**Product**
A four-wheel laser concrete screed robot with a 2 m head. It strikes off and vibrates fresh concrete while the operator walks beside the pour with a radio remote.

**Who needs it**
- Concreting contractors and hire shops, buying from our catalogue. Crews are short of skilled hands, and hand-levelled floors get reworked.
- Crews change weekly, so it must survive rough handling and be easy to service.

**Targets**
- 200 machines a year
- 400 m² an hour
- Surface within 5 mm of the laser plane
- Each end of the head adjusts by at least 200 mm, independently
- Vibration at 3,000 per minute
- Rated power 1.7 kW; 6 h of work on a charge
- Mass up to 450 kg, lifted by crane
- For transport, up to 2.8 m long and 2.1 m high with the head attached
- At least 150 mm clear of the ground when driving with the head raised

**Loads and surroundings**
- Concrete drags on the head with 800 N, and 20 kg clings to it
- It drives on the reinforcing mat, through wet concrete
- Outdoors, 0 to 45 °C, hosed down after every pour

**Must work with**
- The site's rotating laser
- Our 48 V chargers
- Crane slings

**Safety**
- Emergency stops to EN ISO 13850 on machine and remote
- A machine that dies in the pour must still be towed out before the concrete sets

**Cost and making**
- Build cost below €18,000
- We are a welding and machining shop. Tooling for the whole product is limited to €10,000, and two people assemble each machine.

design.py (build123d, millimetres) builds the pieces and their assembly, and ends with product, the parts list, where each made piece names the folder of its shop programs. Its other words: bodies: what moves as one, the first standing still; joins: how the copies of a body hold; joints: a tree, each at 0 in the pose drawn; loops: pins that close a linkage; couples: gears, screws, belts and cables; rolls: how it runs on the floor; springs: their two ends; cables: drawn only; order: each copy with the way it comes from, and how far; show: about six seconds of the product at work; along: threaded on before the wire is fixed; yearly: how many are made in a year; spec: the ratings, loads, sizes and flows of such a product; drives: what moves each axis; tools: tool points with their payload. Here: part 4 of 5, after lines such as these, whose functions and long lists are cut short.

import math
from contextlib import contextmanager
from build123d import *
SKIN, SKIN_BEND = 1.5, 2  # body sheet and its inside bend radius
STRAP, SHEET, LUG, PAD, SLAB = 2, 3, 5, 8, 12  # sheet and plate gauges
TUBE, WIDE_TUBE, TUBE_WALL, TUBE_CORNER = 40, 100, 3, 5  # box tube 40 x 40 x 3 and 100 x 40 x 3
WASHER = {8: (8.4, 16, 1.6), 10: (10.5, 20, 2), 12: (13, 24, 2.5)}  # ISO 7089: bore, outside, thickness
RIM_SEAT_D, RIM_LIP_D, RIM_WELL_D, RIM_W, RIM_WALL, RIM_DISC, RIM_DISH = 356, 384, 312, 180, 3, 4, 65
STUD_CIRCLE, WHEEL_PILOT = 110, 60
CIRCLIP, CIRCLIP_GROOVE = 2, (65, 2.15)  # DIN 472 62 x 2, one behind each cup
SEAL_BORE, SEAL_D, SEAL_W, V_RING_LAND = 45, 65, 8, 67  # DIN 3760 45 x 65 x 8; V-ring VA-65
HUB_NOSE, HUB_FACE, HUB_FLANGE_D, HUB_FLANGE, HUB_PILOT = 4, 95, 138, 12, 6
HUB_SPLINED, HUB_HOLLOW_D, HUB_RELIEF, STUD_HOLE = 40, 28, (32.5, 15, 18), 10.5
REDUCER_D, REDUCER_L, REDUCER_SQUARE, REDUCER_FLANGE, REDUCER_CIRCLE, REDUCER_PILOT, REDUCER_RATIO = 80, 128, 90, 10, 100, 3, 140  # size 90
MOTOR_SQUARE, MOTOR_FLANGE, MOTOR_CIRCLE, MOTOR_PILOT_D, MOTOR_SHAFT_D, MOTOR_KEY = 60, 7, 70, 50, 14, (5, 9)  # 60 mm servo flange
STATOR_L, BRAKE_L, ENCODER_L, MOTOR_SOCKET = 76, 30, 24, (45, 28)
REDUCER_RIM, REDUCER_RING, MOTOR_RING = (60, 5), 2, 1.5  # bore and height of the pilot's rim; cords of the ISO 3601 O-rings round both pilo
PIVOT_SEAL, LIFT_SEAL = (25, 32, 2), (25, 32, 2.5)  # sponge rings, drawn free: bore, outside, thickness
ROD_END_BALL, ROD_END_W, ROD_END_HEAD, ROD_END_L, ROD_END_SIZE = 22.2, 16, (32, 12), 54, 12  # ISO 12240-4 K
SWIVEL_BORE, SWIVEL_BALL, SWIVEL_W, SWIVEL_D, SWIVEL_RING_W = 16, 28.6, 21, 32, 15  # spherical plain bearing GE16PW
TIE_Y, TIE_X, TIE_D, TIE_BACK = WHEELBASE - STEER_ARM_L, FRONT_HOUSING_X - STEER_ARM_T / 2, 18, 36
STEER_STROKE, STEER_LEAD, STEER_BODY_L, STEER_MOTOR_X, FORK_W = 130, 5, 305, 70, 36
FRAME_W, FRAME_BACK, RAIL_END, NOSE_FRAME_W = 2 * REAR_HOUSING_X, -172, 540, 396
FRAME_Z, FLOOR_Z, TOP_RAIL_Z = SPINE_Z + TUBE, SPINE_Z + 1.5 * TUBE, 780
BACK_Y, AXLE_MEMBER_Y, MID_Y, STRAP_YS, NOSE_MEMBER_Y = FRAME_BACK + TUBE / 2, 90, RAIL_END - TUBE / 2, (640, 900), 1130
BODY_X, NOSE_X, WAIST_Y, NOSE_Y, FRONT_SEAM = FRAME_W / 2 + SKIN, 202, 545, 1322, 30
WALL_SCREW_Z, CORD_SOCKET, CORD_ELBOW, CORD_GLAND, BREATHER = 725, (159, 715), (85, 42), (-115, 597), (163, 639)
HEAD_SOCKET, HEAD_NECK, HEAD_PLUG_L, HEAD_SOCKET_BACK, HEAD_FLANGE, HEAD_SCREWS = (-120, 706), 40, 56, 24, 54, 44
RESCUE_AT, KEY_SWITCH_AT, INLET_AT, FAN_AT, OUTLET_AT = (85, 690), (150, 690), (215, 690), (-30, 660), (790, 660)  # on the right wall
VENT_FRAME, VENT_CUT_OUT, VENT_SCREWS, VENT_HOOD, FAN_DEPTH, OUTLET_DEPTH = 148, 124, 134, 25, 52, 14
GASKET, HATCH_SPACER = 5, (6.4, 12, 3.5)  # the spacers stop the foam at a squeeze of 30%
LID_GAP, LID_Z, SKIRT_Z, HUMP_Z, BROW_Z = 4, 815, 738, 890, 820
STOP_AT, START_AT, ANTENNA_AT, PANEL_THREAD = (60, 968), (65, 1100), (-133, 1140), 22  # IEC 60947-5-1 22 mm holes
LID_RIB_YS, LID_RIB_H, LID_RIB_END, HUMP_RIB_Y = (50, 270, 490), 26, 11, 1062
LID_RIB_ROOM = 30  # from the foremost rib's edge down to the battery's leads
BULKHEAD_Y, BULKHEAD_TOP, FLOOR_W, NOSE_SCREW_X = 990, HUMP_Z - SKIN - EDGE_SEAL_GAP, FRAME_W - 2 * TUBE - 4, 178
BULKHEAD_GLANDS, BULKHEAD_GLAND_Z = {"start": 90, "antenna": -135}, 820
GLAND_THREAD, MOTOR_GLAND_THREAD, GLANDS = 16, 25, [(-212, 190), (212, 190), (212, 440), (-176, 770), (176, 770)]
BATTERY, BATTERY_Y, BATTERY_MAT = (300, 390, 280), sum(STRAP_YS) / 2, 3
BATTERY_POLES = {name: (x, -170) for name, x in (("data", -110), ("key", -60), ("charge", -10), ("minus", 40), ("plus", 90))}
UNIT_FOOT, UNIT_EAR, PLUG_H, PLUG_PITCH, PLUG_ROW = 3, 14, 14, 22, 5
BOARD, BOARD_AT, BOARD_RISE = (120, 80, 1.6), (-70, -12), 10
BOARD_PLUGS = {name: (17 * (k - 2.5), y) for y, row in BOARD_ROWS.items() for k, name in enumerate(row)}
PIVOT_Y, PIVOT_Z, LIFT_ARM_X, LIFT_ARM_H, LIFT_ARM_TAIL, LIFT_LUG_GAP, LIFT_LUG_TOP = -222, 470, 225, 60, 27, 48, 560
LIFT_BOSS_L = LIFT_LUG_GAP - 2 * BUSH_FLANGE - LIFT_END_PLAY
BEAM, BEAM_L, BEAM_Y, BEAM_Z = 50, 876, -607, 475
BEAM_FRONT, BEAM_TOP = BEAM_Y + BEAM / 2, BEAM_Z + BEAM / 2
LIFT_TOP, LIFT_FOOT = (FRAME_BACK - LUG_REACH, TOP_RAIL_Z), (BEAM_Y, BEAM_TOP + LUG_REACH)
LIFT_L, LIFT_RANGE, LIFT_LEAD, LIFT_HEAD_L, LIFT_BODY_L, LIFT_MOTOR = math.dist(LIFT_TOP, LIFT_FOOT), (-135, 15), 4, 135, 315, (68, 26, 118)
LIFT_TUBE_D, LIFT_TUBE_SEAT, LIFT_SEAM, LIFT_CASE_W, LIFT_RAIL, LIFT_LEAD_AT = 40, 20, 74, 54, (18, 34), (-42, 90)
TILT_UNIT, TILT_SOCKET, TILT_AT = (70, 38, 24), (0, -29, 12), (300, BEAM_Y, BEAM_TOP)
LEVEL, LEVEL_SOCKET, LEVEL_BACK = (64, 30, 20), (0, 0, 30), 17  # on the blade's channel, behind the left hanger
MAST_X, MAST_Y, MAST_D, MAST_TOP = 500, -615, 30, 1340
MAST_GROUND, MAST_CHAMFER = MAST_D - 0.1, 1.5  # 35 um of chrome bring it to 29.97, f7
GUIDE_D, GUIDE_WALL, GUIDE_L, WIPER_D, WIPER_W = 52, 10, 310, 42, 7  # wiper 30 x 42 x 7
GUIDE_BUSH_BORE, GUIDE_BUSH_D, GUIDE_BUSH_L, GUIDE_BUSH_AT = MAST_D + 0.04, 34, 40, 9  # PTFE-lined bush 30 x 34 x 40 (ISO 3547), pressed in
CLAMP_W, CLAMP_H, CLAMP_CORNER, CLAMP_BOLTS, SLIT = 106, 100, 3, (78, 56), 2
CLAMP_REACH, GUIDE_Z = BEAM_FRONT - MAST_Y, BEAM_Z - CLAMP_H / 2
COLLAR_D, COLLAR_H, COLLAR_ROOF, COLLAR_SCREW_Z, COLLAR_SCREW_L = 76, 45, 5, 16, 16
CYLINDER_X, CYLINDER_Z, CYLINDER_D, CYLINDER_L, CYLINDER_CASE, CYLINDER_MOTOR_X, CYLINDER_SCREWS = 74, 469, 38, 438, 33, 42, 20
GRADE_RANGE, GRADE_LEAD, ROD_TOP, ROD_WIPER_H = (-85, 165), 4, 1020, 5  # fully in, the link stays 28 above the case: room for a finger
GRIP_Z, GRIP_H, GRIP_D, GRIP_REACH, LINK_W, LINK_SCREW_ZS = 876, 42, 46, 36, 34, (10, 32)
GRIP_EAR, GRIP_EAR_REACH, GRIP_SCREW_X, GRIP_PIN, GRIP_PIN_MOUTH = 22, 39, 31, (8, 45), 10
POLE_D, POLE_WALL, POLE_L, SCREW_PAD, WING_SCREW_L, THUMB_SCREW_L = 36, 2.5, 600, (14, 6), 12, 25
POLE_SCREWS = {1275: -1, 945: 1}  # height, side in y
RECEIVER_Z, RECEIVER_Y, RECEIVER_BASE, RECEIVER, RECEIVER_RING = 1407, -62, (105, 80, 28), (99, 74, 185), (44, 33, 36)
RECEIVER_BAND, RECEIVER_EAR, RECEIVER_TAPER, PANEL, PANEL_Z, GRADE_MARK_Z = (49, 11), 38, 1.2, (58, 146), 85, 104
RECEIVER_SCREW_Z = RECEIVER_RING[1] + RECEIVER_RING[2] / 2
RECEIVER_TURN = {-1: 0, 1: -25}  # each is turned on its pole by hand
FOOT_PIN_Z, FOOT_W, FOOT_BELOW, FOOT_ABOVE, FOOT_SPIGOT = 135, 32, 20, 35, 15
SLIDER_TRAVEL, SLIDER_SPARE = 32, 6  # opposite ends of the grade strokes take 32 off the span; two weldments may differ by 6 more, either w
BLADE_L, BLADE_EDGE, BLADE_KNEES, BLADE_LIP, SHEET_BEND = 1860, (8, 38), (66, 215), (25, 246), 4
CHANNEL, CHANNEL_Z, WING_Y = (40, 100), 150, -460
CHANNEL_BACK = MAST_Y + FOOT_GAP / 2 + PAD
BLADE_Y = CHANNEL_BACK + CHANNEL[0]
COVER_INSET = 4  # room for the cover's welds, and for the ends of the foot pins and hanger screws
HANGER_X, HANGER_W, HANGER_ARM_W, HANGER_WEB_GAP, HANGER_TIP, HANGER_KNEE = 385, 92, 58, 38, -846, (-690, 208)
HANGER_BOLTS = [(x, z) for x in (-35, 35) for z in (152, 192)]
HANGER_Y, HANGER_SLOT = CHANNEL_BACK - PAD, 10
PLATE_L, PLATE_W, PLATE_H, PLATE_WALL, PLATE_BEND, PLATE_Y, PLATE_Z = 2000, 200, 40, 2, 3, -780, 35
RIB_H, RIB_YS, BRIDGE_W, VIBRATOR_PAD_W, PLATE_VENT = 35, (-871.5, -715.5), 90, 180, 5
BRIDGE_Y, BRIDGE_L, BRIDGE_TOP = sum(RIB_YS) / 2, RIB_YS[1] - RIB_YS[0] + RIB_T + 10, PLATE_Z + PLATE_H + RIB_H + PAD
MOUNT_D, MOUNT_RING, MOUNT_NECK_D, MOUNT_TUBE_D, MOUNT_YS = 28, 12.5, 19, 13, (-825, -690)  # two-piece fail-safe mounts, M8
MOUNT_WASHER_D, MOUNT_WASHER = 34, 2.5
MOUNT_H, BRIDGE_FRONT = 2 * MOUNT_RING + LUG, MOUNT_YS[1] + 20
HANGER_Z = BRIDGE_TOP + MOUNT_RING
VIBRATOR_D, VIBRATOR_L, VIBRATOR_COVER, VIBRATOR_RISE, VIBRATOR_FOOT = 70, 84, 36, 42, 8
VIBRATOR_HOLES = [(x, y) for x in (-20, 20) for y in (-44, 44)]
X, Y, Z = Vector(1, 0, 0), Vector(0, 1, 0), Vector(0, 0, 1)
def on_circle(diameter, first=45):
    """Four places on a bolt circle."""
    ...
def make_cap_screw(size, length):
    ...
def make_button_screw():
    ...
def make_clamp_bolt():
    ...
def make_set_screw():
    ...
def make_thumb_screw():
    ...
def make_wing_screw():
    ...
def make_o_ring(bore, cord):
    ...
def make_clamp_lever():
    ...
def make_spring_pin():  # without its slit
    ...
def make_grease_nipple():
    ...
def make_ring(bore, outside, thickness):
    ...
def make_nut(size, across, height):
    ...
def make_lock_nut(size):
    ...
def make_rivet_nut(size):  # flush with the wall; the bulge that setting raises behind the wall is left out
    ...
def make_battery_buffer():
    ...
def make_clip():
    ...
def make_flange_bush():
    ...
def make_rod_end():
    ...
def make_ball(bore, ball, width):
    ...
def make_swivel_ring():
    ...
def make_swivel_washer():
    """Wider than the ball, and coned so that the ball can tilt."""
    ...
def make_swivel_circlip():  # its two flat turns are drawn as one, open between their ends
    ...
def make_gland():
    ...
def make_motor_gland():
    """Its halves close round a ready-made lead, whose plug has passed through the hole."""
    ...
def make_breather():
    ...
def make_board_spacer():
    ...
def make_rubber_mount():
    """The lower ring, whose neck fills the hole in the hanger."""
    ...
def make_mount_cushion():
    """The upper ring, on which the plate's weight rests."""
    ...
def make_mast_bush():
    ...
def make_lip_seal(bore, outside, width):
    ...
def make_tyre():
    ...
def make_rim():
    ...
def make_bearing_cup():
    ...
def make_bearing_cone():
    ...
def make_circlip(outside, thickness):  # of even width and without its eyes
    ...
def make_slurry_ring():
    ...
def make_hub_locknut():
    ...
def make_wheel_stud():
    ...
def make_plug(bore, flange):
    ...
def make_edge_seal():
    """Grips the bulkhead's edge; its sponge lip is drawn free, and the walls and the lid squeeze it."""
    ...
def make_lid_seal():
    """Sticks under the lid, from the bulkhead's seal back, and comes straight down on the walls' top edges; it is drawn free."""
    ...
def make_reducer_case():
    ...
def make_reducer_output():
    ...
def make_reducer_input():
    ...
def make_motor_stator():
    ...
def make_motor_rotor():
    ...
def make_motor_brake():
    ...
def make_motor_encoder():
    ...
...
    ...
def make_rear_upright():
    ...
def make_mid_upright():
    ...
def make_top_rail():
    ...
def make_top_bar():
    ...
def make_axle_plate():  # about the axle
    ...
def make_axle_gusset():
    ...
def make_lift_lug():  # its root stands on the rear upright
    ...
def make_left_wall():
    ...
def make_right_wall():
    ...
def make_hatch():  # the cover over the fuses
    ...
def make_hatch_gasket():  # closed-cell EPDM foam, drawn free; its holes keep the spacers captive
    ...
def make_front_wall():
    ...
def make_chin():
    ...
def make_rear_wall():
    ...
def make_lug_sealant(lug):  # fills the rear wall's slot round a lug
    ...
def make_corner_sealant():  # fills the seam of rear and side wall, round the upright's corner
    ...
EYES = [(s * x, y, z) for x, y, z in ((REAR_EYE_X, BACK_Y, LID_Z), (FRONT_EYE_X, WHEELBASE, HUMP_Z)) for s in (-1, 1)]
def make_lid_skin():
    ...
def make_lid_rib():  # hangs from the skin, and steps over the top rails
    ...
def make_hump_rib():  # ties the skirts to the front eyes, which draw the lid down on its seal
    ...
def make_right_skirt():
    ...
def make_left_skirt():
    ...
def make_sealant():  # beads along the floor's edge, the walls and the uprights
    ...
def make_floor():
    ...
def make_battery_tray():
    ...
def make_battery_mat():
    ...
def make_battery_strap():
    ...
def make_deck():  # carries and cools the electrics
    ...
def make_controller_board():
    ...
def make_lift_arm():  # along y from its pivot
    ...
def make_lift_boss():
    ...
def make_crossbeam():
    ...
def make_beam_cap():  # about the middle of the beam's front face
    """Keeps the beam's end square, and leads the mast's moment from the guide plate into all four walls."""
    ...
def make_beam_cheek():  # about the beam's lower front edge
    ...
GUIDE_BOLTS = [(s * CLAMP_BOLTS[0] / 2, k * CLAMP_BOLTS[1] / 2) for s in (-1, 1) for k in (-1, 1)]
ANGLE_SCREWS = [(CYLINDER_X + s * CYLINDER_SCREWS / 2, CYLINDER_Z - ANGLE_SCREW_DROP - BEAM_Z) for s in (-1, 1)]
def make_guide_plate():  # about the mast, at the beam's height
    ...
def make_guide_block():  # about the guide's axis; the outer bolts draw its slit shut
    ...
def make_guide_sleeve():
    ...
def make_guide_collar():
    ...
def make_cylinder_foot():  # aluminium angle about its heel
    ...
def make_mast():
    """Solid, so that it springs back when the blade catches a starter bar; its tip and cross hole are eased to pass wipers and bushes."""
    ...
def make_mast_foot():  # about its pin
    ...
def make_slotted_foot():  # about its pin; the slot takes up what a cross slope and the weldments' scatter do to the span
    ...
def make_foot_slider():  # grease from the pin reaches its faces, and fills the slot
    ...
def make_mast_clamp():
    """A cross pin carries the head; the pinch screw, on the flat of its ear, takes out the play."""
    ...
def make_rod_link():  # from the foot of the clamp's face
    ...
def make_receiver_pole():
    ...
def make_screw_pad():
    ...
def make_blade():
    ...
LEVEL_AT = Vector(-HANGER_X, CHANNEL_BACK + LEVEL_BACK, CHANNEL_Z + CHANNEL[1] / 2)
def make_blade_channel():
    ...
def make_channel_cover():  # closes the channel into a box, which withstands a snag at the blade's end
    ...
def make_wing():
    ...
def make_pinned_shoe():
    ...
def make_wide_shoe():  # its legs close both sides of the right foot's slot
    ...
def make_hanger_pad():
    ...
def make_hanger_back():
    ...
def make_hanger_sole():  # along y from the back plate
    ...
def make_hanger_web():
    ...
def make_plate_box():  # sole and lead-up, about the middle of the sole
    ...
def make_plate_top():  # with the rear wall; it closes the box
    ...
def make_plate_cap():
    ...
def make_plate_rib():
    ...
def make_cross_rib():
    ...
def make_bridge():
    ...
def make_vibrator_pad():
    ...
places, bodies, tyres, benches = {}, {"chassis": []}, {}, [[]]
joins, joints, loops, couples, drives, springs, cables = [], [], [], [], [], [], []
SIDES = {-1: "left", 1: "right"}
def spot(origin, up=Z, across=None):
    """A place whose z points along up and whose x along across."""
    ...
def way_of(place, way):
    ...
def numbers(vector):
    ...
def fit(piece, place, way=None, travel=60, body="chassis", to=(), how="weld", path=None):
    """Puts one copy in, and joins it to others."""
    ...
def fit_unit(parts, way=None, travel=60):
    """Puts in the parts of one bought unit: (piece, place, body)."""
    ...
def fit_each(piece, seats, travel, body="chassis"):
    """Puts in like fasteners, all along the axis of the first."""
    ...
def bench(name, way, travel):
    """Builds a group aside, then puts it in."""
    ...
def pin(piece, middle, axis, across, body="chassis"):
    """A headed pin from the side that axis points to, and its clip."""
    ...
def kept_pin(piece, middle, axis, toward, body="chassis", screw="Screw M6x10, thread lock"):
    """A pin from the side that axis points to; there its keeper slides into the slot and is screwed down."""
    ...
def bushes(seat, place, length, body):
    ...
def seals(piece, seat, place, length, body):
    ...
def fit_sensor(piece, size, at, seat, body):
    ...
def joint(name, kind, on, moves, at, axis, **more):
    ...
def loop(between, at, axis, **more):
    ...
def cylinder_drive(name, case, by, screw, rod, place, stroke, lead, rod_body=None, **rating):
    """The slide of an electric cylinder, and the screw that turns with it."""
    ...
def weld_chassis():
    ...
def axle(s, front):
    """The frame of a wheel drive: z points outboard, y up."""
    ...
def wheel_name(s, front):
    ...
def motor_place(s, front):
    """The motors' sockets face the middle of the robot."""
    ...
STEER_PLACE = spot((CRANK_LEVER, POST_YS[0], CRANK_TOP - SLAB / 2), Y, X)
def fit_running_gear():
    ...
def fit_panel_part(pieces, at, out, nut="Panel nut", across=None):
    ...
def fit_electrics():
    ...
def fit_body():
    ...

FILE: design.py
def fit_lid():
    """The skirts pass clear of the walls and shed rain and splash; the lid seal above them stops a hose."""
    with bench("lid", Z, 170):
        skin = fit("Lid skin", Pos())
        skirts = [fit(f"{side.capitalize()} skirt", Pos(), -Z, 160, to=[skin]) for side in SIDES.values()]
        fit("Hump rib", spot((0, HUMP_RIB_Y, HUMP_Z - SKIN), -Y, X), -Z, 160, to=[skin, *skirts])
        for y in LID_RIB_YS:
            fit("Lid rib", spot((0, y, LID_Z - SKIN), -Y, X), -Z, 90, to=[skin])
        for pieces, at in ((["Stop button"], STOP_AT), (["Start button"], START_AT), (["Antenna base", "Antenna dome"], ANTENNA_AT)):
            fit_panel_part(pieces, (*at, HUMP_Z), Z)
        fit("Lid seal", Pos(), -Z, 160, to=[skin], how="glue")
    fit_each("Lifting eye", [Pos(p) for p in EYES], 22)


def grade_place(s):
    return spot((s * (MAST_X + CYLINDER_X), MAST_Y, CYLINDER_Z), Z, s * X)


def fit_guide(s):
    frame, out, mast = "lift frame", s * X, Pos(s * MAST_X, MAST_Y)
    block, foot = fit("Guide block", mast * Pos(0, 0, BEAM_Z) * Rot(0, 90 - 90 * s, 0), -Y, 40, frame), mast * Pos(0, 0, GUIDE_Z)
    with bench(f"{SIDES[s]} guide", Z, CLAMP_H + 20):
        sleeve = fit("Guide sleeve", foot, body=frame, to=[block], how="clamp")
        for end in (foot, foot * Pos(0, 0, GUIDE_L) * Rot(180, 0, 0)):
            fit("Mast bush", end * Pos(0, 0, GUIDE_BUSH_AT), way_of(end, -Z), 55, frame, [sleeve], "press")
            fit("Mast wiper", end, way_of(end, -Z), 15, frame, [sleeve], "press")
        collar = foot * Pos(0, 0, GUIDE_L - COLLAR_H + COLLAR_ROOF)
        fit("Guide collar", collar, Z, 50, frame)
        for k in SIDES:
            fit_each("Set screw", [spot(collar.position + Vector(k * (GUIDE_D / 2 + COLLAR_SCREW_L), 0, COLLAR_SCREW_Z), k * X)], 16, frame)
    seats = [spot((s * MAST_X + x, MAST_Y - CLAMP_REACH, BEAM_Z + z), -Y) for x, z in GUIDE_BOLTS]
    fit_each("Washer M10", seats, 10, frame)
    fit_each("Clamp bolt", [seat * Pos(0, 0, WASHER[10][2]) for seat in seats], 85, frame)
    fit("Cylinder foot", spot((s * (MAST_X + CYLINDER_X), BEAM_FRONT, CYLINDER_Z), X, -Y), -Y, 80, frame)
    fit_each("Screw M6x20, thread lock", [spot((s * (MAST_X + x), BEAM_FRONT - PAD, BEAM_Z + z), -Y) for x, z in ANGLE_SCREWS], 25, frame)
    place, name = grade_place(s), f"{SIDES[s]} grade"
    parts = [("Grade case", place, frame), ("Grade motor", place * Pos(CYLINDER_MOTOR_X, 0, CYLINDER_CASE), frame),
        ("Grade wiper", place * Pos(0, 0, CYLINDER_L - ROD_WIPER_H), frame), ("Grade screw", place, f"{name} screw"),
        ("Grade rod", place, f"{SIDES[s]} mast")]
    _, motor, _, screw, rod = fit_unit(parts, out, 60)
    fit_each("Screw M6x20, thread lock", [place * Pos(k * CYLINDER_SCREWS / 2, 0, -PAD) * Rot(180, 0, 0) for k in (-1, 1)], 25, frame)
    cylinder_drive(name, frame, motor, screw, rod, place, GRADE_RANGE, GRADE_LEAD, f"{SIDES[s]} mast", rated=1000, peak=1500, speed=50, brake=True)


def receiver_place(s):
    return Pos(s * MAST_X, MAST_Y, RECEIVER_Z) * Rot(0, 0, RECEIVER_TURN[s])

def fit_mast(s):
    body, out = f"{SIDES[s]} mast", s * X
    at = lambda z, x=0, y=0: Vector(s * (MAST_X + x), MAST_Y + y, z)
    with bench(body, -Z, MAST_TOP - GUIDE_Z + 20):
        foot = fit("Mast foot" if s < 0 else "Slotted foot", Pos(at(FOOT_PIN_Z)), body=body)
        mast = fit("Mast", Pos(at(FOOT_PIN_Z + FOOT_ABOVE)), Z, 30, body, [foot])
        if s < 0:
            bushes(foot, spot(at(FOOT_PIN_Z), Y), FOOT_W, body)
            seals("Pivot seal", foot, spot(at(FOOT_PIN_Z), Y), FOOT_W, body)
        else:
            fit("Foot slider", Pos(at(FOOT_PIN_Z)), -Y, 50, "foot slider")
    with bench(f"{body} clamp", Z, MAST_TOP - GRIP_Z + 20):
        clamp = fit("Mast clamp", spot(at(GRIP_Z), Z, out), body=body, to=[mast], how="clamp")
        fit("Rod link", spot(at(GRIP_Z, GRIP_REACH), Z, out), out, 30, body)
        fit_each("Screw M6x20, thread lock", [spot(at(GRIP_Z + z, GRIP_REACH + PAD), out) for z in LINK_SCREW_ZS], 25, body)
    fit("Spring pin", spot(at(GRIP_Z + GRIP_H / 2), Y), -Y, 55, body, [mast, clamp], "press")
    fit_each("Clamp lever", [spot(at(GRIP_Z + GRIP_H / 2, -GRIP_SCREW_X, -s * GRIP_EAR / 2), -s * Y, X + 2 * s * Z)], 25, body)
    fit("Lock nut M10", spot(at(ROD_TOP + PAD, CYLINDER_X)), Z, 25, body)
    with bench(f"{body} pole", Z, MAST_TOP - GRIP_Z):
        pole = fit("Receiver pole", Pos(at(GRIP_Z + GRIP_H)), body=body)
        for z, side in POLE_SCREWS.items():
            fit("Screw pad", spot(at(z, 0, side * POLE_D / 2), side * Y, X), side * Y, 20, body, [pole])
        fit("Pole cap", spot(at(GRIP_Z + GRIP_H + POLE_L)), Z, 20, body, [pole], "press")
    for z, side in POLE_SCREWS.items():
        fit_each("Wing screw", [spot(at(z, 0, side * (MAST_GROUND / 2 + WING_SCREW_L)), side * Y, X + Z)], 10, body)
    base = receiver_place(s)
    window = base * Pos(0, RECEIVER_Y, RECEIVER_BASE[2])
    panel = window * Pos(0, -RECEIVER[1] / 2) * Rot(-RECEIVER_TAPER, 0, 0) * Pos(0, 0, GRADE_MARK_Z)
    fit_unit([(f"Receiver {part}", place, body) for part, place in (("base", base), ("window", window), ("cells", window), ("panel", panel))], Z, 180)
    fit_each("Thumb screw", [base * spot((-POLE_D / 2 - THUMB_SCREW_L, 0, RECEIVER_SCREW_Z), -X)], 26, body)


LIFT_AXIS = (Vector(0, *LIFT_FOOT) - Vector(0, *LIFT_TOP)).normalized()
LIFT_PLACE = spot((0, *LIFT_TOP), LIFT_AXIS, X)


def fit_lift():
    frame = "lift frame"
    # One hinge both lifts the head and trims its pitch; the guides stand square on the lift frame
    joint("head pitch", "hinge", "chassis", frame, (0, PIVOT_Y, PIVOT_Z), -X)
    with bench(frame, -Y, 70):
        beam = fit("Crossbeam", Pos(0, BEAM_Y, BEAM_Z), body=frame)
        bosses = []
        for s in SIDES:
            pivot = Vector(s * LIFT_ARM_X, PIVOT_Y, PIVOT_Z)
            arm = fit("Lift arm", Pos(pivot), Y, 30, frame, [beam])
            bosses.append((fit("Lift boss", spot(pivot, X), s * X, 55, frame, [arm]), spot(pivot, X)))
            for k in (-1, 1):
                fit("Beam cheek", spot((pivot.X + k * (TUBE + LUG) / 2, BEAM_FRONT, BEAM_Z - BEAM / 2), X, Y), -Z, 80, frame, [arm, beam])
            cap = fit("Beam cap", spot((s * (BEAM_L + LUG) / 2, BEAM_FRONT, BEAM_Z), X, Z), s * X, 30, frame, [beam])
            fit("Guide plate", spot((s * MAST_X, BEAM_FRONT + SLAB / 2, BEAM_Z), -s * Y, s * X), Y, 30, frame, [beam, cap])
            fit("Pin lug", spot((s * (FORK_W - LUG) / 2, BEAM_Y, BEAM_TOP), X, Y), Z, 30, frame, [beam])
        for boss, place in bosses:
            bushes(boss, place, LIFT_BOSS_L, frame)
            seals("Lift seal", boss, place, LIFT_BOSS_L, frame)
        fit_sensor("Tilt unit", TILT_UNIT, TILT_AT, beam, frame)
        for s in SIDES:
            fit_guide(s)
            fit_mast(s)
    for s in SIDES:
        kept_pin("Lift pin", (s * LIFT_ARM_X, PIVOT_Y, PIVOT_Z), -s * X, Y)
    parts = [*[(f"Lift {part}", LIFT_PLACE, "lift case") for part in ("head", "tube", "wiper")],
        ("Lift screw", LIFT_PLACE, "lift screw"), ("Lift rod", LIFT_PLACE, "lift rod")]
    head, tube, wiper, screw, rod = fit_unit(parts, Z - Y, 90)
    joins.append([wiper, tube, "press"])  # comes fitted in the actuator
    pin("Actuator pin", (0, *LIFT_TOP), X, -Y)
    pin("Actuator pin", (0, *LIFT_FOOT), X, -Y, frame)
    joint("lift pivot", "hinge", "chassis", "lift case", (0, *LIFT_TOP), X)
    cylinder_drive("lift", "lift case", head, screw, rod, LIFT_PLACE, LIFT_RANGE, LIFT_LEAD, rated=3000, peak=4000, speed=15)  # locks itself
    loop(["lift rod", frame], (0, *LIFT_FOOT), X)


VIBRATOR_PLACE = spot((0, BRIDGE_Y, BRIDGE_TOP + VIBRATOR_RISE), X, Y)


def fit_head():
    head = "scraper"
    with bench(head, -Z, 110):
        blade = fit("Blade", Pos(0, BLADE_Y), body=head)
        channel = fit("Blade channel", spot((0, BLADE_Y, CHANNEL_Z), X, Z), -Y, 30, head, [blade])
        fit("Channel cover", Pos(0, CHANNEL_BACK + COVER_INSET, CHANNEL_Z), -Y, 30, head, [channel])
        for s, shoe in zip(SIDES, ("Pinned shoe", "Wide shoe")):
            fit("Wing", spot((s * (BLADE_L + SHEET) / 2, BLADE_Y, 0), X, Y), s * X, 30, head, [blade, channel])
            fit(shoe, Pos(s * MAST_X, MAST_Y, FOOT_PIN_Z), -Y, 30, head, [channel])
            fit("Hanger pad", spot((s * HANGER_X, CHANNEL_BACK, 0), -Y, X), -Y, 30, head, [channel])
        fit_sensor("Level sensor", LEVEL, LEVEL_AT, channel, head)
    for s in SIDES:  # both keepers lie in the open, behind the blade
        kept_pin("Foot pin", (s * MAST_X, MAST_Y, FOOT_PIN_Z), -Y, -X, head)
    joint("cross slope", "hinge", "left mast", head, (-MAST_X, MAST_Y, FOOT_PIN_Z), Y)
    joint("foot slider", "slide", "right mast", "foot slider", (MAST_X, MAST_Y, FOOT_PIN_Z), X, range=[-SLIDER_TRAVEL - SLIDER_SPARE, SLIDER_SPARE])
    loop([head, "foot slider"], (MAST_X, MAST_Y, FOOT_PIN_Z), Y)
    with bench("vibrating plate", -Y, 80):
        middle = Vector(0, PLATE_Y, PLATE_Z)
        pan = fit("Plate box", Pos(middle), body=head)
        box = fit("Plate top", Pos(middle), Z, 40, head, [pan])
        for s in SIDES:
            fit("Plate cap", spot(middle + s * X * (PLATE_L - STRAP) / 2, X, Y), s * X, 20, head, [pan, box])
        ribs = [fit("Plate rib", Pos(0, y, PLATE_Z + PLATE_H), Z, 40, head, [box]) for y in RIB_YS]
        for piece, x, width in (("Bridge", -HANGER_X, BRIDGE_W), ("Vibrator pad", 0, VIBRATOR_PAD_W), ("Bridge", HANGER_X, BRIDGE_W)):
            sides = [fit("Cross rib", Pos(x + s * (width / 2 - 2 * SHEET), BRIDGE_Y, PLATE_Z + PLATE_H), Z, 40, head, [box]) for s in SIDES]
            fit(piece, Pos(x, BRIDGE_Y, BRIDGE_TOP), Z, 20, head, ribs + sides)
        place = VIBRATOR_PLACE
        covers = [("Vibrator cover", place * Rot(turned, 0, 0) * Pos(0, 0, VIBRATOR_L / 2), head) for turned in (0, 180)]
        stator, rotor, *_ = fit_unit([("Vibrator stator", place, head), ("Vibrator rotor", place, "vibrator rotor"), *covers], Z, 30)
        fit_each("Screw M6x16, thread lock", [Pos(x, BRIDGE_Y + y, BRIDGE_TOP + VIBRATOR_FOOT) for x, y in VIBRATOR_HOLES], 20, head)
        for s, side in SIDES.items():
            x, root = s * HANGER_X, HANGER_Y - LUG
            mounts = [Pos(x, y, BRIDGE_TOP) for y in MOUNT_YS]
            for mount in mounts:
                fit_unit([("Rubber mount", mount, head), ("Mount tube", mount, head)], Z, 20)
            with bench(f"{side} hanger", Z, 60):
                back = fit("Hanger back", spot((x, HANGER_Y, 0), -Y, X), body=head)
                sole = fit("Hanger sole", Pos(x, root, HANGER_Z), -Y, 20, head, [back])
                for k in (-1, 1):
                    fit("Hanger web", spot((x + k * (HANGER_WEB_GAP + LUG) / 2, root, HANGER_Z + LUG), -X, -Y), Z, 80, head, [back, sole])
            fit_each("Mount cushion", [mount * Pos(0, 0, MOUNT_RING + LUG) for mount in mounts], 80, head)
            fit_each("Snubbing washer", [mount * Pos(0, 0, MOUNT_H) for mount in mounts], 70, head)
            fit_each("Screw M8x40, thread lock", [mount * Pos(0, 0, MOUNT_H + MOUNT_WASHER) for mount in mounts], 70, head)
    seats = [spot((s * HANGER_X + x, HANGER_Y - LUG, z), -Y) for s in SIDES for x, z in HANGER_BOLTS]
    fit_each("Washer M8", seats, 10, head)
    fit_each("Screw M8x16, thread lock", [seat * Pos(0, 0, WASHER[8][2]) for seat in seats], 20, head)
    joint("vibrator", "hinge", head, "vibrator rotor", VIBRATOR_PLACE.position, X)
    drives.append({"joint": "vibrator", "by": [stator, rotor], "rated": 0.25, "peak": 0.6, "speed": 18000})


def fit_wheels():
    for front in (False, True):
        for s in SIDES:
            wheel, frame = f"{wheel_name(s, front)} wheel", axle(s, front)
            middle = frame * Pos(0, 0, HUB_FACE + RIM_DISH)
            tyres[wheel] = fit_unit([("Tyre", middle, wheel), ("Rim", middle, wheel)], s * X, 120)[0]
            fit_each("Lock nut M10", [frame * Pos(x, y, HUB_FACE + RIM_DISC) for x, y in on_circle(STUD_CIRCLE)], 25, wheel)


weld_chassis()
fit_running_gear()
fit_electrics()
fit_body()
fit_lift()
fit_head()
fit_wheels()
fit_lid()


# Cables
#   The key switch turns the battery's protection on and off, and with it every rail
#   48 V: battery, main fuse 63 A, contactors 1 and 2 in series, distributor (16 mm2). Its fused ways feed four wheel drivers (10 A, 25 A peak,
#     4 mm2), actuator driver 1 (steering 3 A, lift 4 A), actuator driver 2 (left and right grade, 2 A each), the vibrator driver (2 A) and the
#     brake chopper, which takes up what the drives feed back when the contactors open or the battery is full
#   12 V, 5 A, by a 5 A branch fuse ahead of the contactors: safety relay, fan, controller board, and through the board the radio receiver,
#     both laser receivers, the tilt unit and the level sensor. Each of the board's six bus plugs has a 0.5 A fuse that resets itself, so a
#     pinched cord loses only what hangs on it
#   Each wheel motor's one cable carries its phases, brake and encoder to its own driver; the brakes close without current
#   The steering cylinder's cable and each grade cylinder's have 12 cores: phases 3, brake 2, absolute multi-turn encoder 4, end switches 3.
#     The encoders give the place at power-up; the switches open at the ends of the stroke, and the driver's limit inputs then block that way
#   The lift has a potentiometer and no brake, and its end switches break its motor's leads inside it; the vibrator has Hall sensors and no brake
#   The head's socket carries 41 cores: lift 5, each grade cylinder 12, vibrator 8, CAN and 12 V 4
#   CAN runs from the board through all drivers, and to the battery, radio receiver, laser receivers, tilt unit and level sensor
#   The battery reports its voltage, charge and warnings; at 15% the remote warns, and at 5% the controller lifts the head and only drives
#   The level sensor reads the blade's own pitch, and the controller trims it with the lift
#   Stop: both contacts of the stop button and both of the radio's stop relay go to the safety relay, whose outputs feed both contactors' coils
#   Start: the safety relay takes the start button only while three mirror contacts show both contactors and the precharge relay open. It
#     closes contactor 1, and feeds the board's two coil switches. The board closes the precharge relay, which lies across contactor 2; when the
#     drivers report 90% of the voltage that the battery reports, it closes contactor 2 and drops the relay. If that takes over 1 s (340 J at
#     most), it drops the relay and stays off; should the relay stick, the thermal cut-out on the resistor opens
#   Rescue, with the key off: 24 V, 2 A at the rescue socket opens the four wheel brakes through the drivers' release inputs, for as long as it
#     is plugged in, and the lift's hand drive raises the head
#   The ties that hold the cables to the tubes are not drawn

BLACK_CABLE, RED_CABLE, WHITE_CABLE, BUS_CABLE, WRAP = "black rubber", "red plastic", "white plastic", "#6a4aa0 plastic", "#cfd0d2 plastic"
HYBRID, POWER, HEAVY, LEAD, SIGNAL, COIL, HARNESS = 12, 10, 8, 8, 5, 21, 38  # diameters; heavy is one core of 16 mm2


def on(body, *points):
    return [(body, Vector(point), None) for point in points]


def heading(point, way, body="chassis"):
    return [(body, Vector(point), Vector(way))]


def cable(diameter, finish, stations):
    """Where a station has no direction, the cable runs from the one before toward the one after."""
    points = [point for _, point, _ in stations]
    chords = [after - before for before, after in zip(points[:1] + points, points[1:] + points[-1:])]
    through = [[body, numbers(point), numbers((way or chord).normalized())] for (body, point, way), chord in zip(stations, chords)]
    cables.append({"d": diameter, "finish": finish, "through": through})


def plug(unit, name, copy=0):
    return places[unit][copy].position + Vector(plugs(unit)[name]) + Z * PLUG_H


def board_plug(name):
    return places["Controller board"][0].position + Vector(*BOARD_PLUGS[name], BOARD[2])


def pole(name):
    return places["Battery"][0].position + Vector(*BATTERY_POLES[name], BATTERY[2] + PLUG_H)


def arch(start, end):
    """Up from one point and down onto the other."""
    span = Vector((end - start).X, (end - start).Y)
    crown = Vector(*tuple(start + span / 2)[:2], max(start.Z, end.Z) + min(span.length / 2, 40 + span.length / 5))
    return heading(start, Z) + heading(crown, span) + heading(end, -Z)


def through_floor(start, gland):
    return arch(start, Vector(*GLANDS[gland], FLOOR_Z + 30)) + heading((*GLANDS[gland], FLOOR_Z - 12), -Z)


def to_rear_wall(start, x, z, depth):
    return heading(start, Z) + heading((x, FRAME_BACK - SKIN + depth, z), -Y)


def through_bulkhead(gland):
    return [station for y in (32, -14) for station in heading((BULKHEAD_GLANDS[gland], BULKHEAD_Y + y, BULKHEAD_GLAND_Z), -Y)]


def over_battery(x, end):
    """From the nose, under the lid, down to the deck."""
    return heading((x, BULKHEAD_Y - 130, 785), -Y) + heading((x, MID_Y, 780), -Y) + on("chassis", (x, 200, 700)) + heading(end, -Z)


def from_battery(name, aside):
    """Up from a pole, then down and aside, so that the lead passes well under the lid's rib."""
    start = pole(name)
    under_rib = (start.X + aside, LID_RIB_YS[-1], LID_Z - SKIN - LID_RIB_H - LID_RIB_ROOM)
    return heading(start, Z) + heading(start + Vector(0, -40, 36), -Y) + on("chassis", under_rib)


def wire_supply():
    for name, finish, end in (("plus", RED_CABLE, plug("Main fuse", "battery")), ("minus", BLACK_CABLE, plug("Distributor", "minus"))):
        cable(HEAVY, finish, from_battery(name, 50) + heading((end.X, end.Y + 10, 700), -Z) + heading(end, -Z))
    for name, size, (y, z), depth in (("charge", POWER, INLET_AT, 22), ("key", SIGNAL, KEY_SWITCH_AT, 40)):
        cable(size, BLACK_CABLE, from_battery(name, 10) + on("chassis", (pole(name).X + 40, y + 160, 735)) + heading((BODY_X - depth, y, z), X))
    for ends in ((plug("Main fuse", "contactor"), plug("Contactor", "in")), (plug("Contactor", "out"), plug("Contactor", "in", 1)),
            (plug("Contactor", "out", 1), plug("Distributor", "plus"))):
        cable(HEAVY, RED_CABLE, arch(*ends))
    for ends in ((plug("Contactor", "out"), plug("Precharge unit", "in")), (plug("Precharge unit", "out"), plug("Distributor", "precharge")),
            (plug("Main fuse", "converter"), plug("Converter 12 V", "plus"))):
        cable(SIGNAL, RED_CABLE, arch(*ends))
    cable(SIGNAL, BLACK_CABLE, arch(plug("Distributor", "converter"), plug("Converter 12 V", "minus")))
    for k in range(4):
        cable(POWER, BLACK_CABLE, arch(plug("Distributor", f"wheel {k + 1}"), plug("Wheel driver", "supply", k)))
    for way, end in (("actuator 1", plug("Actuator driver", "supply")), ("actuator 2", plug("Actuator driver", "supply", 1)),
            ("vibrator", plug("Vibrator driver", "supply")), ("chopper", plug("Brake chopper", "supply"))):
        cable(LEAD, BLACK_CABLE, arch(plug("Distributor", way), end))
    for k in range(4):
        cable(SIGNAL, BLACK_CABLE, heading((BODY_X - 22, *RESCUE_AT), -X) + heading(plug("Wheel driver", "release", k), -Z))
    for way, end in (("board", board_plug("supply")), ("safety relay", plug("Safety relay", "supply"))):
        cable(SIGNAL, BLACK_CABLE, arch(plug("Converter 12 V", way), end))
    fan = Vector(BODY_X - FAN_DEPTH, FAN_AT[0] + 52, FAN_AT[1] - 52)
    cable(SIGNAL, BLACK_CABLE, heading(plug("Converter 12 V", "fan"), Z) + heading((0, 45, 625), X) + heading(fan, X))


def wire_controls():
    for way, end in (("board stop", board_plug("stop")), ("board mirror", board_plug("mirror")), ("radio", plug("Radio receiver", "stop")),
            ("coil", plug("Contactor", "coil")), ("mirror 3", plug("Precharge unit", "mirror")),
            ("mirror 1", plug("Contactor", "mirror")), ("mirror 2", plug("Contactor", "mirror", 1))):
        cable(SIGNAL, BLACK_CABLE, arch(plug("Safety relay", way), end))
    for name, end in (("coil", plug("Contactor", "coil", 1)), ("precharge", plug("Precharge unit", "coil")), ("radio", plug("Radio receiver", "bus"))):
        cable(SIGNAL, BLACK_CABLE, arch(board_plug(name), end))
    cable(SIGNAL, BUS_CABLE, from_battery("data", 0) + on("chassis", (-80, 200, 690)) + heading(board_plug("battery"), -Z))
    chain = [("Actuator driver", 1), ("Actuator driver", 0), *[("Wheel driver", k) for k in (1, 3, 2, 0)], ("Vibrator driver", 0)]
    for start, (unit, k) in zip([board_plug("drivers")] + [plug(unit, "bus out", k) for unit, k in chain[:-1]], chain):
        cable(SIGNAL, BUS_CABLE, arch(start, plug(unit, "bus in", k)))
    # The lid's three leads each have a plug, and a loop that lets the lid lift clear before it is pulled
    x, y = STOP_AT
    slack = heading((x - 50, y - 3, 790), -X) + heading((x - 180, y - 33, 785), -Y) + heading((x - 80, y - 63, 785), X)
    cable(SIGNAL, BLACK_CABLE, heading((x, y, HUMP_Z - 45), -Z) + slack + over_battery(x, plug("Safety relay", "stop")))
    for gland, (x, y), depth, end in (("start", START_AT, 40, plug("Safety relay", "start")),
            ("antenna", ANTENNA_AT, 24, plug("Radio receiver", "antenna"))):
        slack = heading((x, y, 690), -Z) + heading((x, y + 40, 650), Y) + heading((x + 10, y + 80, 740), Z)
        cable(SIGNAL, BLACK_CABLE, heading((x, y, HUMP_Z - depth), -Z) + slack + through_bulkhead(gland) + over_battery(BULKHEAD_GLANDS[gland], end))


def wire_running_gear():
    for k, (s, front) in enumerate((s, front) for front in (False, True) for s in SIDES):
        socket, start = (motor_place(s, front) * Pos(MOTOR_SOCKET[0], 0, -MOTOR_SOCKET[1])).position, plug("Wheel driver", "motor", k)
        if front:
            gland = GLANDS[k + 1]
            inside = heading(start, Z) + heading((gland[0], MID_Y + 70, 620), Y)
            inside += heading((*gland, FLOOR_Z + 50), -Z) + heading((*gland, FLOOR_Z - 12), -Z)
            slack = heading((gland[0], gland[1], 290), -Z) + heading((gland[0], TIE_Y, 230), Y)  # under the tie rod; enough for full lock
            cable(HYBRID, BLACK_CABLE, inside + slack + heading(socket, Y, f"{SIDES[s]} knuckle"))
        else:
            cable(HYBRID, BLACK_CABLE, through_floor(start, k) + on("chassis", (s * 170, 150, 335)) + heading(socket, -Y))
    motor = (STEER_PLACE * Pos(STEER_MOTOR_X, 0, 218)).position
    cable(POWER, BLACK_CABLE, through_floor(plug("Actuator driver", "axis 1"), 2) + heading(motor + Vector(0, 10, 70), Y)
        + heading(motor + Vector(0, 45, 35), -Z) + heading(motor, -Y, "steering case"))


def wire_head():
    frame, (x, z) = "lift frame", HEAD_SOCKET
    leads = [(LEAD, plug("Actuator driver", "axis 2")), (LEAD, plug("Vibrator driver", "motor")), (SIGNAL, board_plug("head")),
        (LEAD, plug("Actuator driver", "axis 1", 1)), (LEAD, plug("Actuator driver", "axis 2", 1))]
    for k, (size, start) in enumerate(leads):
        sector = (X * HEAD_NECK / 4).rotate(Axis.Y, 360 * k / len(leads))
        cable(size, BLACK_CABLE, to_rear_wall(start, x + sector.X, z + sector.Z, HEAD_SOCKET_BACK))
    cable(SIGNAL, BLACK_CABLE, to_rear_wall(board_plug("right receiver"), *CORD_SOCKET, 22))
    tail = Vector(x, FRAME_BACK - SKIN - HEAD_PLUG_L, z)
    cable(LEAD, BLACK_CABLE, heading(tail, -Y) + on("chassis", (-98, -269, 702), (-62, -266, 698))  # with slack for the lift's swing
        + heading((LIFT_PLACE * Pos(-LIFT_CASE_W / 2, *LIFT_LEAD_AT)).position, X, "lift case"))
    harness = heading(tail, (0.3, -0.8, -0.5)) + on("chassis", (-90, -300, 610))
    harness += on(frame, (-55, -390, 545), (-45, -490, 534), (-42, -590, 530), (-32, -662, 482), (-20, -678, 420))
    cable(HARNESS, WRAP, harness)
    end = harness[-1:]
    sags = {
        -1: [(-50, -675, 365), (-130, -665, 352), (-216, -662, 403), (-308, -662, 481), (-397, -662, 520),
            (-470, -668, 535), (-560, -668, 500), (-630, -660, 482)],
        1: [(25, -668, 425), (90, -662, 476), (160, -645, 520), (300, -655, 530), (419, -570, 540), (560, -565, 520), (630, -570, 492)],
    }
    for s in SIDES:
        case = (grade_place(s) * Pos(CYLINDER_MOTOR_X + CYLINDER_D / 2 + 1, 0, CYLINDER_CASE / 2)).position
        turn_in = heading(case + Vector(s * 26, s * 22, 0), -s * Y, frame)
        cable(LEAD, WHITE_CABLE, (end if s < 0 else heading(end[0][1], X, frame)) + on(frame, *sags[s]) + turn_in + heading(case, -s * X, frame))
    tilt = Vector(TILT_AT) + Vector(TILT_SOCKET)
    cable(SIGNAL, WHITE_CABLE, heading(end[0][1], X, frame)
        + on(frame, (90, -668, 472), (200, -664, 510), tilt + Vector(-25, -28, 0)) + heading(tilt, Y, frame))
    motor = VIBRATOR_PLACE.position + Y * (VIBRATOR_D / 2 + 2)
    droop = end + on(frame, (-90, -690, 370), (-185, -690, 330))
    cable(LEAD, BLACK_CABLE, droop
        + on("scraper", (-212, -690, 271), (-177, -690, 220), (-101, -690, 204), (-24, -690, 230), (45, -690, 210), (50, -695, 168))
        + heading(motor, -Y, "scraper"))
    cable(SIGNAL, BLACK_CABLE, droop + on("scraper", (-205, -670, 265), (-150, -630, 222), (-120, -590, 212), (-200, -575, 210), (-320, -575, 250))
        + heading(LEVEL_AT + Vector(LEVEL_SOCKET), -Z, "scraper"))
    gland = Vector(CORD_GLAND[0], FRAME_BACK, CORD_GLAND[1])
    coils = {-1: [(-508, -672, 1209), (-445, -605, 1085), (-385, -490, 930), (-300, -360, 770), (-255, -310, 640)],
        1: [(352, -660, 1239), (360, -600, 1110), (335, -540, 930), (290, -440, 750), (250, -320, 615)]}
    tails = {
        -1: on("chassis", (-215, -275, 580)) + heading(gland - Y * 40, Y) + heading(gland + Y * 12, Y) + heading(board_plug("left receiver"), -Z),
        1: on("chassis", (215, -300, 610), (175, -272, 630))
            + heading((CORD_SOCKET[0], FRAME_BACK - SKIN - CORD_ELBOW[0], CORD_SOCKET[1] - CORD_ELBOW[1]), Z),
    }
    for s, side in SIDES.items():
        mast, elbow = f"{side} mast", (receiver_place(s) * Pos(-34, RECEIVER_Y, -36)).position
        coil = on(mast, *coils[s][:2]) + on("chassis", *coils[s][2:])
        cable(LEAD, BLACK_CABLE, heading(elbow, way_of(receiver_place(s), -X), mast)
            + heading(elbow + Vector(-38 if s < 0 else -66, 10, -55), -Z, mast) + coil + tails[s])
        cable(COIL, BLACK_CABLE, coil)  # the cord's coiled length


wire_supply()
wire_controls()
wire_running_gear()
wire_head()


def copies(name, piece):
    return [place * piece for place in places[name]]


if __name__ == "__main__":
    assembly = Compound(children=[
        *copies("Backbone", make_backbone()),  # Backbone
        *copies("Keel post", make_keel_post()),  # Keel post
        *copies("Keel", make_keel()),  # Keel
        *copies("Steering anchor", make_steering_anchor()),  # Steering anchor
        *copies("Wishbone lug", make_wishbone_lug()),  # Wishbone lug
        *copies("Tower", make_tower()),  # Tower
        *copies("Tower plate", make_tower_plate()),  # Tower plate
        *copies("Eye bar", make_eye_bar()),  # Eye bar
        *copies("Cross member", make_cross_member()),  # Cross member
        *copies("Nose member", make_nose_member()),  # Nose member
        *copies("Side rail", make_side_rail()),  # Side rail
        *copies("Axle plate", make_axle_plate()),  # Axle plate
        *copies("Axle gusset", make_axle_gusset()),  # Axle gusset
        *copies("Rear upright", make_rear_upright()),  # Rear upright
        *copies("Mid upright", make_mid_upright()),  # Mid upright
        *copies("Top rail", make_top_rail()),  # Top rail
        *copies("Eye pad", make_eye_pad()),  # Eye pad
        *copies("Eye boss", make_eye_boss()),  # Eye boss
        *copies("Lift lug", make_lift_lug()),  # Lift lug
        *copies("Top bar", make_top_bar()),  # Top bar
        *copies("Pin lug", make_pin_lug()),  # Pin lug
        *copies("Rivet nut M6", make_rivet_nut(6)),  # Rivet nut M6
        *copies("Pivot sleeve", make_pivot_sleeve()),  # Pivot sleeve
        *copies("Bell crank", make_bell_crank()),  # Bell crank
        *copies("Flange bush", make_flange_bush()),  # Flange bush
        *copies("Pivot seal", make_ring(*PIVOT_SEAL)),  # Pivot seal
        *copies("Grease nipple", make_grease_nipple()),  # Grease nipple
        *copies("Tie rod", make_tie_rod()),  # Tie rod
        *copies("Jam nut M12", make_nut(12, 18, 6)),  # Jam nut M12
        *copies("Rod end 12", make_rod_end()),  # Rod end 12
        *copies("Rod end ball 12", make_ball(ROD_END_SIZE, ROD_END_BALL, ROD_END_W)),  # Rod end ball 12
        *copies("Washer M12", make_ring(*WASHER[12])),  # Washer M12
        *copies("Screw M12x45", make_cap_screw(12, 45)),  # Screw M12x45
        *copies("Lock nut M12", make_lock_nut(12)),  # Lock nut M12
        *copies("Crank pin", make_kept_pin("Crank pin")),  # Crank pin
        *copies("Pin keeper", make_pin_keeper()),  # Pin keeper
        *copies("Steering case", make_steering_case()),  # Steering case
        *copies("Steering motor", make_steering_motor()),  # Steering motor
        *copies("Steering wiper", make_rod_wiper(25, 42)),  # Steering wiper
        *copies("Steering screw", make_steering_screw()),  # Steering screw
        *copies("Steering rod", make_steering_rod()),  # Steering rod
        *copies("Actuator pin", make_clipped_pin("Actuator pin")),  # Actuator pin
        *copies("Clip 9", make_clip()),  # Clip 9
        *copies("Hub housing", make_hub_housing()),  # Hub housing
        *copies("Bearing circlip", make_circlip(CIRCLIP_GROOVE[0], CIRCLIP)),  # Bearing circlip
        *copies("Bearing cup", make_bearing_cup()),  # Bearing cup
        *copies("Bearing cone", make_bearing_cone()),  # Bearing cone
        *copies("Hub seal", make_lip_seal(SEAL_BORE, SEAL_D, SEAL_W)),  # Hub seal
        *copies("Hub", make_hub()),  # Hub
        *copies("Wheel stud", make_wheel_stud()),  # Wheel stud
        *copies("Slurry ring", make_slurry_ring()),  # Slurry ring
        *copies("Hub cap", make_plug(HUB_HOLLOW_D, HUB_HOLLOW_D + 6)),  # Hub cap
        *copies("Cone spacer", make_cone_spacer()),  # Cone spacer
        *copies("Hub locknut", make_hub_locknut()),  # Hub locknut
        *copies("Reducer O-ring", make_o_ring(REDUCER_D, REDUCER_RING)),  # Reducer O-ring
        *copies("Motor O-ring", make_o_ring(MOTOR_PILOT_D, MOTOR_RING)),  # Motor O-ring
        *copies("Reducer case", make_reducer_case()),  # Reducer case
        *copies("Reducer output", make_reducer_output()),  # Reducer output
        *copies("Reducer input", make_reducer_input()),  # Reducer input
        *copies("Screw M6x25, thread lock", make_cap_screw(6, 25)),  # Screw M6x25, thread lock
        *copies("Motor stator", make_motor_stator()),  # Motor stator
        *copies("Motor rotor", make_motor_rotor()),  # Motor rotor
        *copies("Motor brake", make_motor_brake()),  # Motor brake
        *copies("Motor encoder", make_motor_encoder()),  # Motor encoder
        *copies("Screw M5x16, thread lock", make_cap_screw(5, 16)),  # Screw M5x16, thread lock
        *copies("Screw M10x25, thread lock", make_cap_screw(10, 25)),  # Screw M10x25, thread lock
        *copies("Wishbone plate", make_wishbone_plate()),  # Wishbone plate
        *copies("Wishbone boss", make_wishbone_boss()),  # Wishbone boss
        *copies("Swivel ring", make_swivel_ring()),  # Swivel ring
        *copies("Swivel ball", make_ball(SWIVEL_BORE, SWIVEL_BALL, SWIVEL_W)),  # Swivel ball
        *copies("Swivel circlip", make_swivel_circlip()),  # Swivel circlip
        *copies("Wishbone pin", make_kept_pin("Wishbone pin")),  # Wishbone pin
        *copies("Screw M6x10, thread lock", make_cap_screw(6, 10)),  # Screw M6x10, thread lock
        *copies("Shock body", make_shock_body()),  # Shock body
        *copies("Shock rod", make_shock_rod()),  # Shock rod
        *copies("Shock spring", make_shock_spring()),  # Shock spring
        *copies("Shock pin", make_clipped_pin("Shock pin")),  # Shock pin
        *copies("Steering arm", make_steering_arm()),  # Steering arm
        *copies("Screw M10x40, thread lock", make_cap_screw(10, 40)),  # Screw M10x40, thread lock
        *copies("Swivel washer", make_swivel_washer()),  # Swivel washer
        *copies("Screw M16x55, thread lock", make_cap_screw(16, 55)),  # Screw M16x55, thread lock
        *copies("Screw M12x40, thread lock", make_cap_screw(12, 40)),  # Screw M12x40, thread lock
        *copies("Floor", make_floor()),  # Floor
        *copies("Motor gland", make_motor_gland()),  # Motor gland
        *copies("Motor gland nut", make_nut(MOTOR_GLAND_THREAD, 32, 6)),  # Motor gland nut

        *copies("Gland", make_gland()),  # Gland
        *copies("Gland nut", make_nut(GLAND_THREAD, 22, 5)),  # Gland nut
        *copies("Battery tray", make_battery_tray()),  # Battery tray
        *copies("Battery mat", make_battery_mat()),  # Battery mat
        *copies("Battery", make_battery()),  # Battery
        *copies("Battery strap", make_battery_strap()),  # Battery strap
        *copies("Battery buffer", make_battery_buffer()),  # Battery buffer
        *copies("Screw M6x20, thread lock", make_cap_screw(6, 20)),  # Screw M6x20, thread lock
        *copies("Deck", make_deck()),  # Deck
        *copies("Main fuse", make_unit("Main fuse")),  # Main fuse
        *copies("Screw M4x8, nylon patch", make_cap_screw(4, 8)),  # Screw M4x8, nylon patch
        *copies("Contactor", make_unit("Contactor")),  # Contactor
        *copies("Distributor", make_unit("Distributor")),  # Distributor
        *copies("Wheel driver", make_unit("Wheel driver")),  # Wheel driver
        *copies("Precharge unit", make_unit("Precharge unit")),  # Precharge unit
        *copies("Brake chopper", make_unit("Brake chopper")),  # Brake chopper
        *copies("Safety relay", make_unit("Safety relay")),  # Safety relay
        *copies("Converter 12 V", make_unit("Converter 12 V")),  # Converter 12 V
        *copies("Vibrator driver", make_unit("Vibrator driver")),  # Vibrator driver
        *copies("Actuator driver", make_unit("Actuator driver")),  # Actuator driver
        *copies("Radio receiver", make_unit("Radio receiver")),  # Radio receiver
        *copies("Board spacer", make_board_spacer()),  # Board spacer
        *copies("Controller board", make_controller_board()),  # Controller board
        *copies("Screw M3x8, nylon patch", make_cap_screw(3, 8)),  # Screw M3x8, nylon patch
        *copies("Chin", make_chin()),  # Chin
        *copies("Left wall", make_left_wall()),  # Left wall
        *copies("Right wall", make_right_wall()),  # Right wall
        *copies("Front wall", make_front_wall()),  # Front wall
        *copies("Panel socket", make_panel_socket()),  # Panel socket
        *copies("Panel nut", make_nut(PANEL_THREAD, 27, 5)),  # Panel nut
        *copies("Key switch", make_key_switch()),  # Key switch
        *copies("Screw M6x16, thread lock", make_cap_screw(6, 16)),  # Screw M6x16, thread lock
        *copies("Edge seal", make_edge_seal()),  # Edge seal
        *copies("Panel screw, nylon patch", make_button_screw()),  # Panel screw, nylon patch
        *copies("Rear wall", make_rear_wall()),  # Rear wall
        *copies("Head socket", make_head_socket()),  # Head socket
        *copies("Breather", make_breather()),  # Breather
        *copies("Sealant", make_sealant()),  # Sealant
        *copies("Lift lug sealant", make_lug_sealant("Lift lug")),  # Lift lug sealant
        *copies("Pin lug sealant", make_lug_sealant("Pin lug")),  # Pin lug sealant
        *copies("Corner sealant", make_corner_sealant()),  # Corner sealant
        *copies("Charging inlet", make_capped_socket()),  # Charging inlet
        *copies("Rescue socket", make_capped_socket()),  # Rescue socket
        *copies("Filter fan", make_vent(FAN_DEPTH)),  # Filter fan
        *copies("Outlet filter", make_vent(OUTLET_DEPTH)),  # Outlet filter
        *copies("Hatch gasket", make_hatch_gasket()),  # Hatch gasket
        *copies("Hatch spacer", make_ring(*HATCH_SPACER)),  # Hatch spacer
        *copies("Hatch", make_hatch()),  # Hatch
        *copies("Lid seal", make_lid_seal()),  # Lid seal
        *copies("Crossbeam", make_crossbeam()),  # Crossbeam
        *copies("Lift arm", make_lift_arm()),  # Lift arm
        *copies("Lift boss", make_lift_boss()),  # Lift boss
        *copies("Lift seal", make_ring(*LIFT_SEAL)),  # Lift seal
        *copies("Beam cheek", make_beam_cheek()),  # Beam cheek
        *copies("Beam cap", make_beam_cap()),  # Beam cap
        *copies("Guide plate", make_guide_plate()),  # Guide plate
        *copies("Rivet nut M4", make_rivet_nut(4)),  # Rivet nut M4
        *copies("Tilt unit", make_sensor(TILT_UNIT, TILT_SOCKET)),  # Tilt unit
        *copies("Screw M4x12, nylon patch", make_cap_screw(4, 12)),  # Screw M4x12, nylon patch
        *copies("Guide block", make_guide_block()),  # Guide block
        *copies("Guide sleeve", make_guide_sleeve()),  # Guide sleeve
        *copies("Mast bush", make_mast_bush()),  # Mast bush
        *copies("Mast wiper", make_lip_seal(MAST_GROUND, WIPER_D, WIPER_W)),  # Mast wiper
        *copies("Guide collar", make_guide_collar()),  # Guide collar
        *copies("Set screw", make_set_screw()),  # Set screw
        *copies("Washer M10", make_ring(*WASHER[10])),  # Washer M10
        *copies("Clamp bolt", make_clamp_bolt()),  # Clamp bolt
        *copies("Cylinder foot", make_cylinder_foot()),  # Cylinder foot
        *copies("Grade case", make_grade_case()),  # Grade case
        *copies("Grade motor", make_grade_motor()),  # Grade motor
        *copies("Grade wiper", make_rod_wiper(20, CYLINDER_D - 2)),  # Grade wiper
        *copies("Grade screw", make_grade_screw()),  # Grade screw
        *copies("Grade rod", make_grade_rod()),  # Grade rod
        *copies("Mast foot", make_mast_foot()),  # Mast foot
        *copies("Slotted foot", make_slotted_foot()),  # Slotted foot
        *copies("Foot slider", make_foot_slider()),  # Foot slider
        *copies("Mast", make_mast()),  # Mast
        *copies("Mast clamp", make_mast_clamp()),  # Mast clamp
        *copies("Rod link", make_rod_link()),  # Rod link
        *copies("Lock nut M10", make_lock_nut(10)),  # Lock nut M10
        *copies("Spring pin", make_spring_pin()),  # Spring pin
        *copies("Clamp lever", make_clamp_lever()),  # Clamp lever
        *copies("Receiver pole", make_receiver_pole()),  # Receiver pole
        *copies("Screw pad", make_screw_pad()),  # Screw pad
        *copies("Pole cap", make_plug(POLE_D - 2 * POLE_WALL, POLE_D - 1)),  # Pole cap
        *copies("Thumb screw", make_thumb_screw()),  # Thumb screw
        *copies("Wing screw", make_wing_screw()),  # Wing screw
        *copies("Receiver base", make_receiver_base()),  # Receiver base
        *copies("Receiver window", make_receiver_window()),  # Receiver window
        *copies("Receiver cells", make_receiver_cells()),  # Receiver cells
        *copies("Receiver panel", make_receiver_panel()),  # Receiver panel
        *copies("Lift pin", make_kept_pin("Lift pin")),  # Lift pin
        *copies("Lift head", make_lift_head()),  # Lift head
        *copies("Lift tube", make_lift_tube()),  # Lift tube
        *copies("Lift wiper", make_lift_wiper()),  # Lift wiper
        *copies("Lift screw", make_lift_screw()),  # Lift screw
        *copies("Lift rod", make_lift_rod()),  # Lift rod
        *copies("Blade", make_blade()),  # Blade
        *copies("Blade channel", make_blade_channel()),  # Blade channel
        *copies("Channel cover", make_channel_cover()),  # Channel cover
        *copies("Wing", make_wing()),  # Wing
        *copies("Pinned shoe", make_pinned_shoe()),  # Pinned shoe
        *copies("Hanger pad", make_hanger_pad()),  # Hanger pad
        *copies("Wide shoe", make_wide_shoe()),  # Wide shoe
        *copies("Level sensor", make_sensor(LEVEL, LEVEL_SOCKET)),  # Level sensor
        *copies("Foot pin", make_kept_pin("Foot pin")),  # Foot pin
        *copies("Plate box", make_plate_box()),  # Plate box
        *copies("Plate top", make_plate_top()),  # Plate top
        *copies("Plate cap", make_plate_cap()),  # Plate cap
        *copies("Plate rib", make_plate_rib()),  # Plate rib
        *copies("Cross rib", make_cross_rib()),  # Cross rib
        *copies("Bridge", make_bridge()),  # Bridge
        *copies("Vibrator pad", make_vibrator_pad()),  # Vibrator pad
        *copies("Vibrator stator", make_vibrator_stator()),  # Vibrator stator
        *copies("Vibrator rotor", make_vibrator_rotor()),  # Vibrator rotor
        *copies("Vibrator cover", make_vibrator_cover()),  # Vibrator cover
        *copies("Rubber mount", make_rubber_mount()),  # Rubber mount
        *copies("Mount tube", make_ring(WASHER[8][0], MOUNT_TUBE_D, MOUNT_H)),  # Mount tube
        *copies("Mount cushion", make_mount_cushion()),  # Mount cushion
        *copies("Snubbing washer", make_ring(WASHER[8][0], MOUNT_WASHER_D, MOUNT_WASHER)),  # Snubbing washer
        *copies("Screw M8x40, thread lock", make_cap_screw(8, 40)),  # Screw M8x40, thread lock
        *copies("Hanger back", make_hanger_back()),  # Hanger back
        *copies("Hanger sole", make_hanger_sole()),  # Hanger sole
        *copies("Hanger web", make_hanger_web()),  # Hanger web
        *copies("Screw M8x16, thread lock", make_cap_screw(8, 16)),  # Screw M8x16, thread lock
        *copies("Washer M8", make_ring(*WASHER[8])),  # Washer M8
        *copies("Tyre", make_tyre()),  # Tyre
        *copies("Rim", make_rim()),  # Rim
        *copies("Lid skin", make_lid_skin()),  # Lid skin
        *copies("Left skirt", make_left_skirt()),  # Left skirt
        *copies("Right skirt", make_right_skirt()),  # Right skirt
        *copies("Lid rib", make_lid_rib()),  # Lid rib
        *copies("Hump rib", make_hump_rib()),  # Hump rib
        *copies("Stop button", make_stop_button()),  # Stop button
        *copies("Start button", make_start_button()),  # Start button
        *copies("Antenna base", make_antenna_base()),  # Antenna base
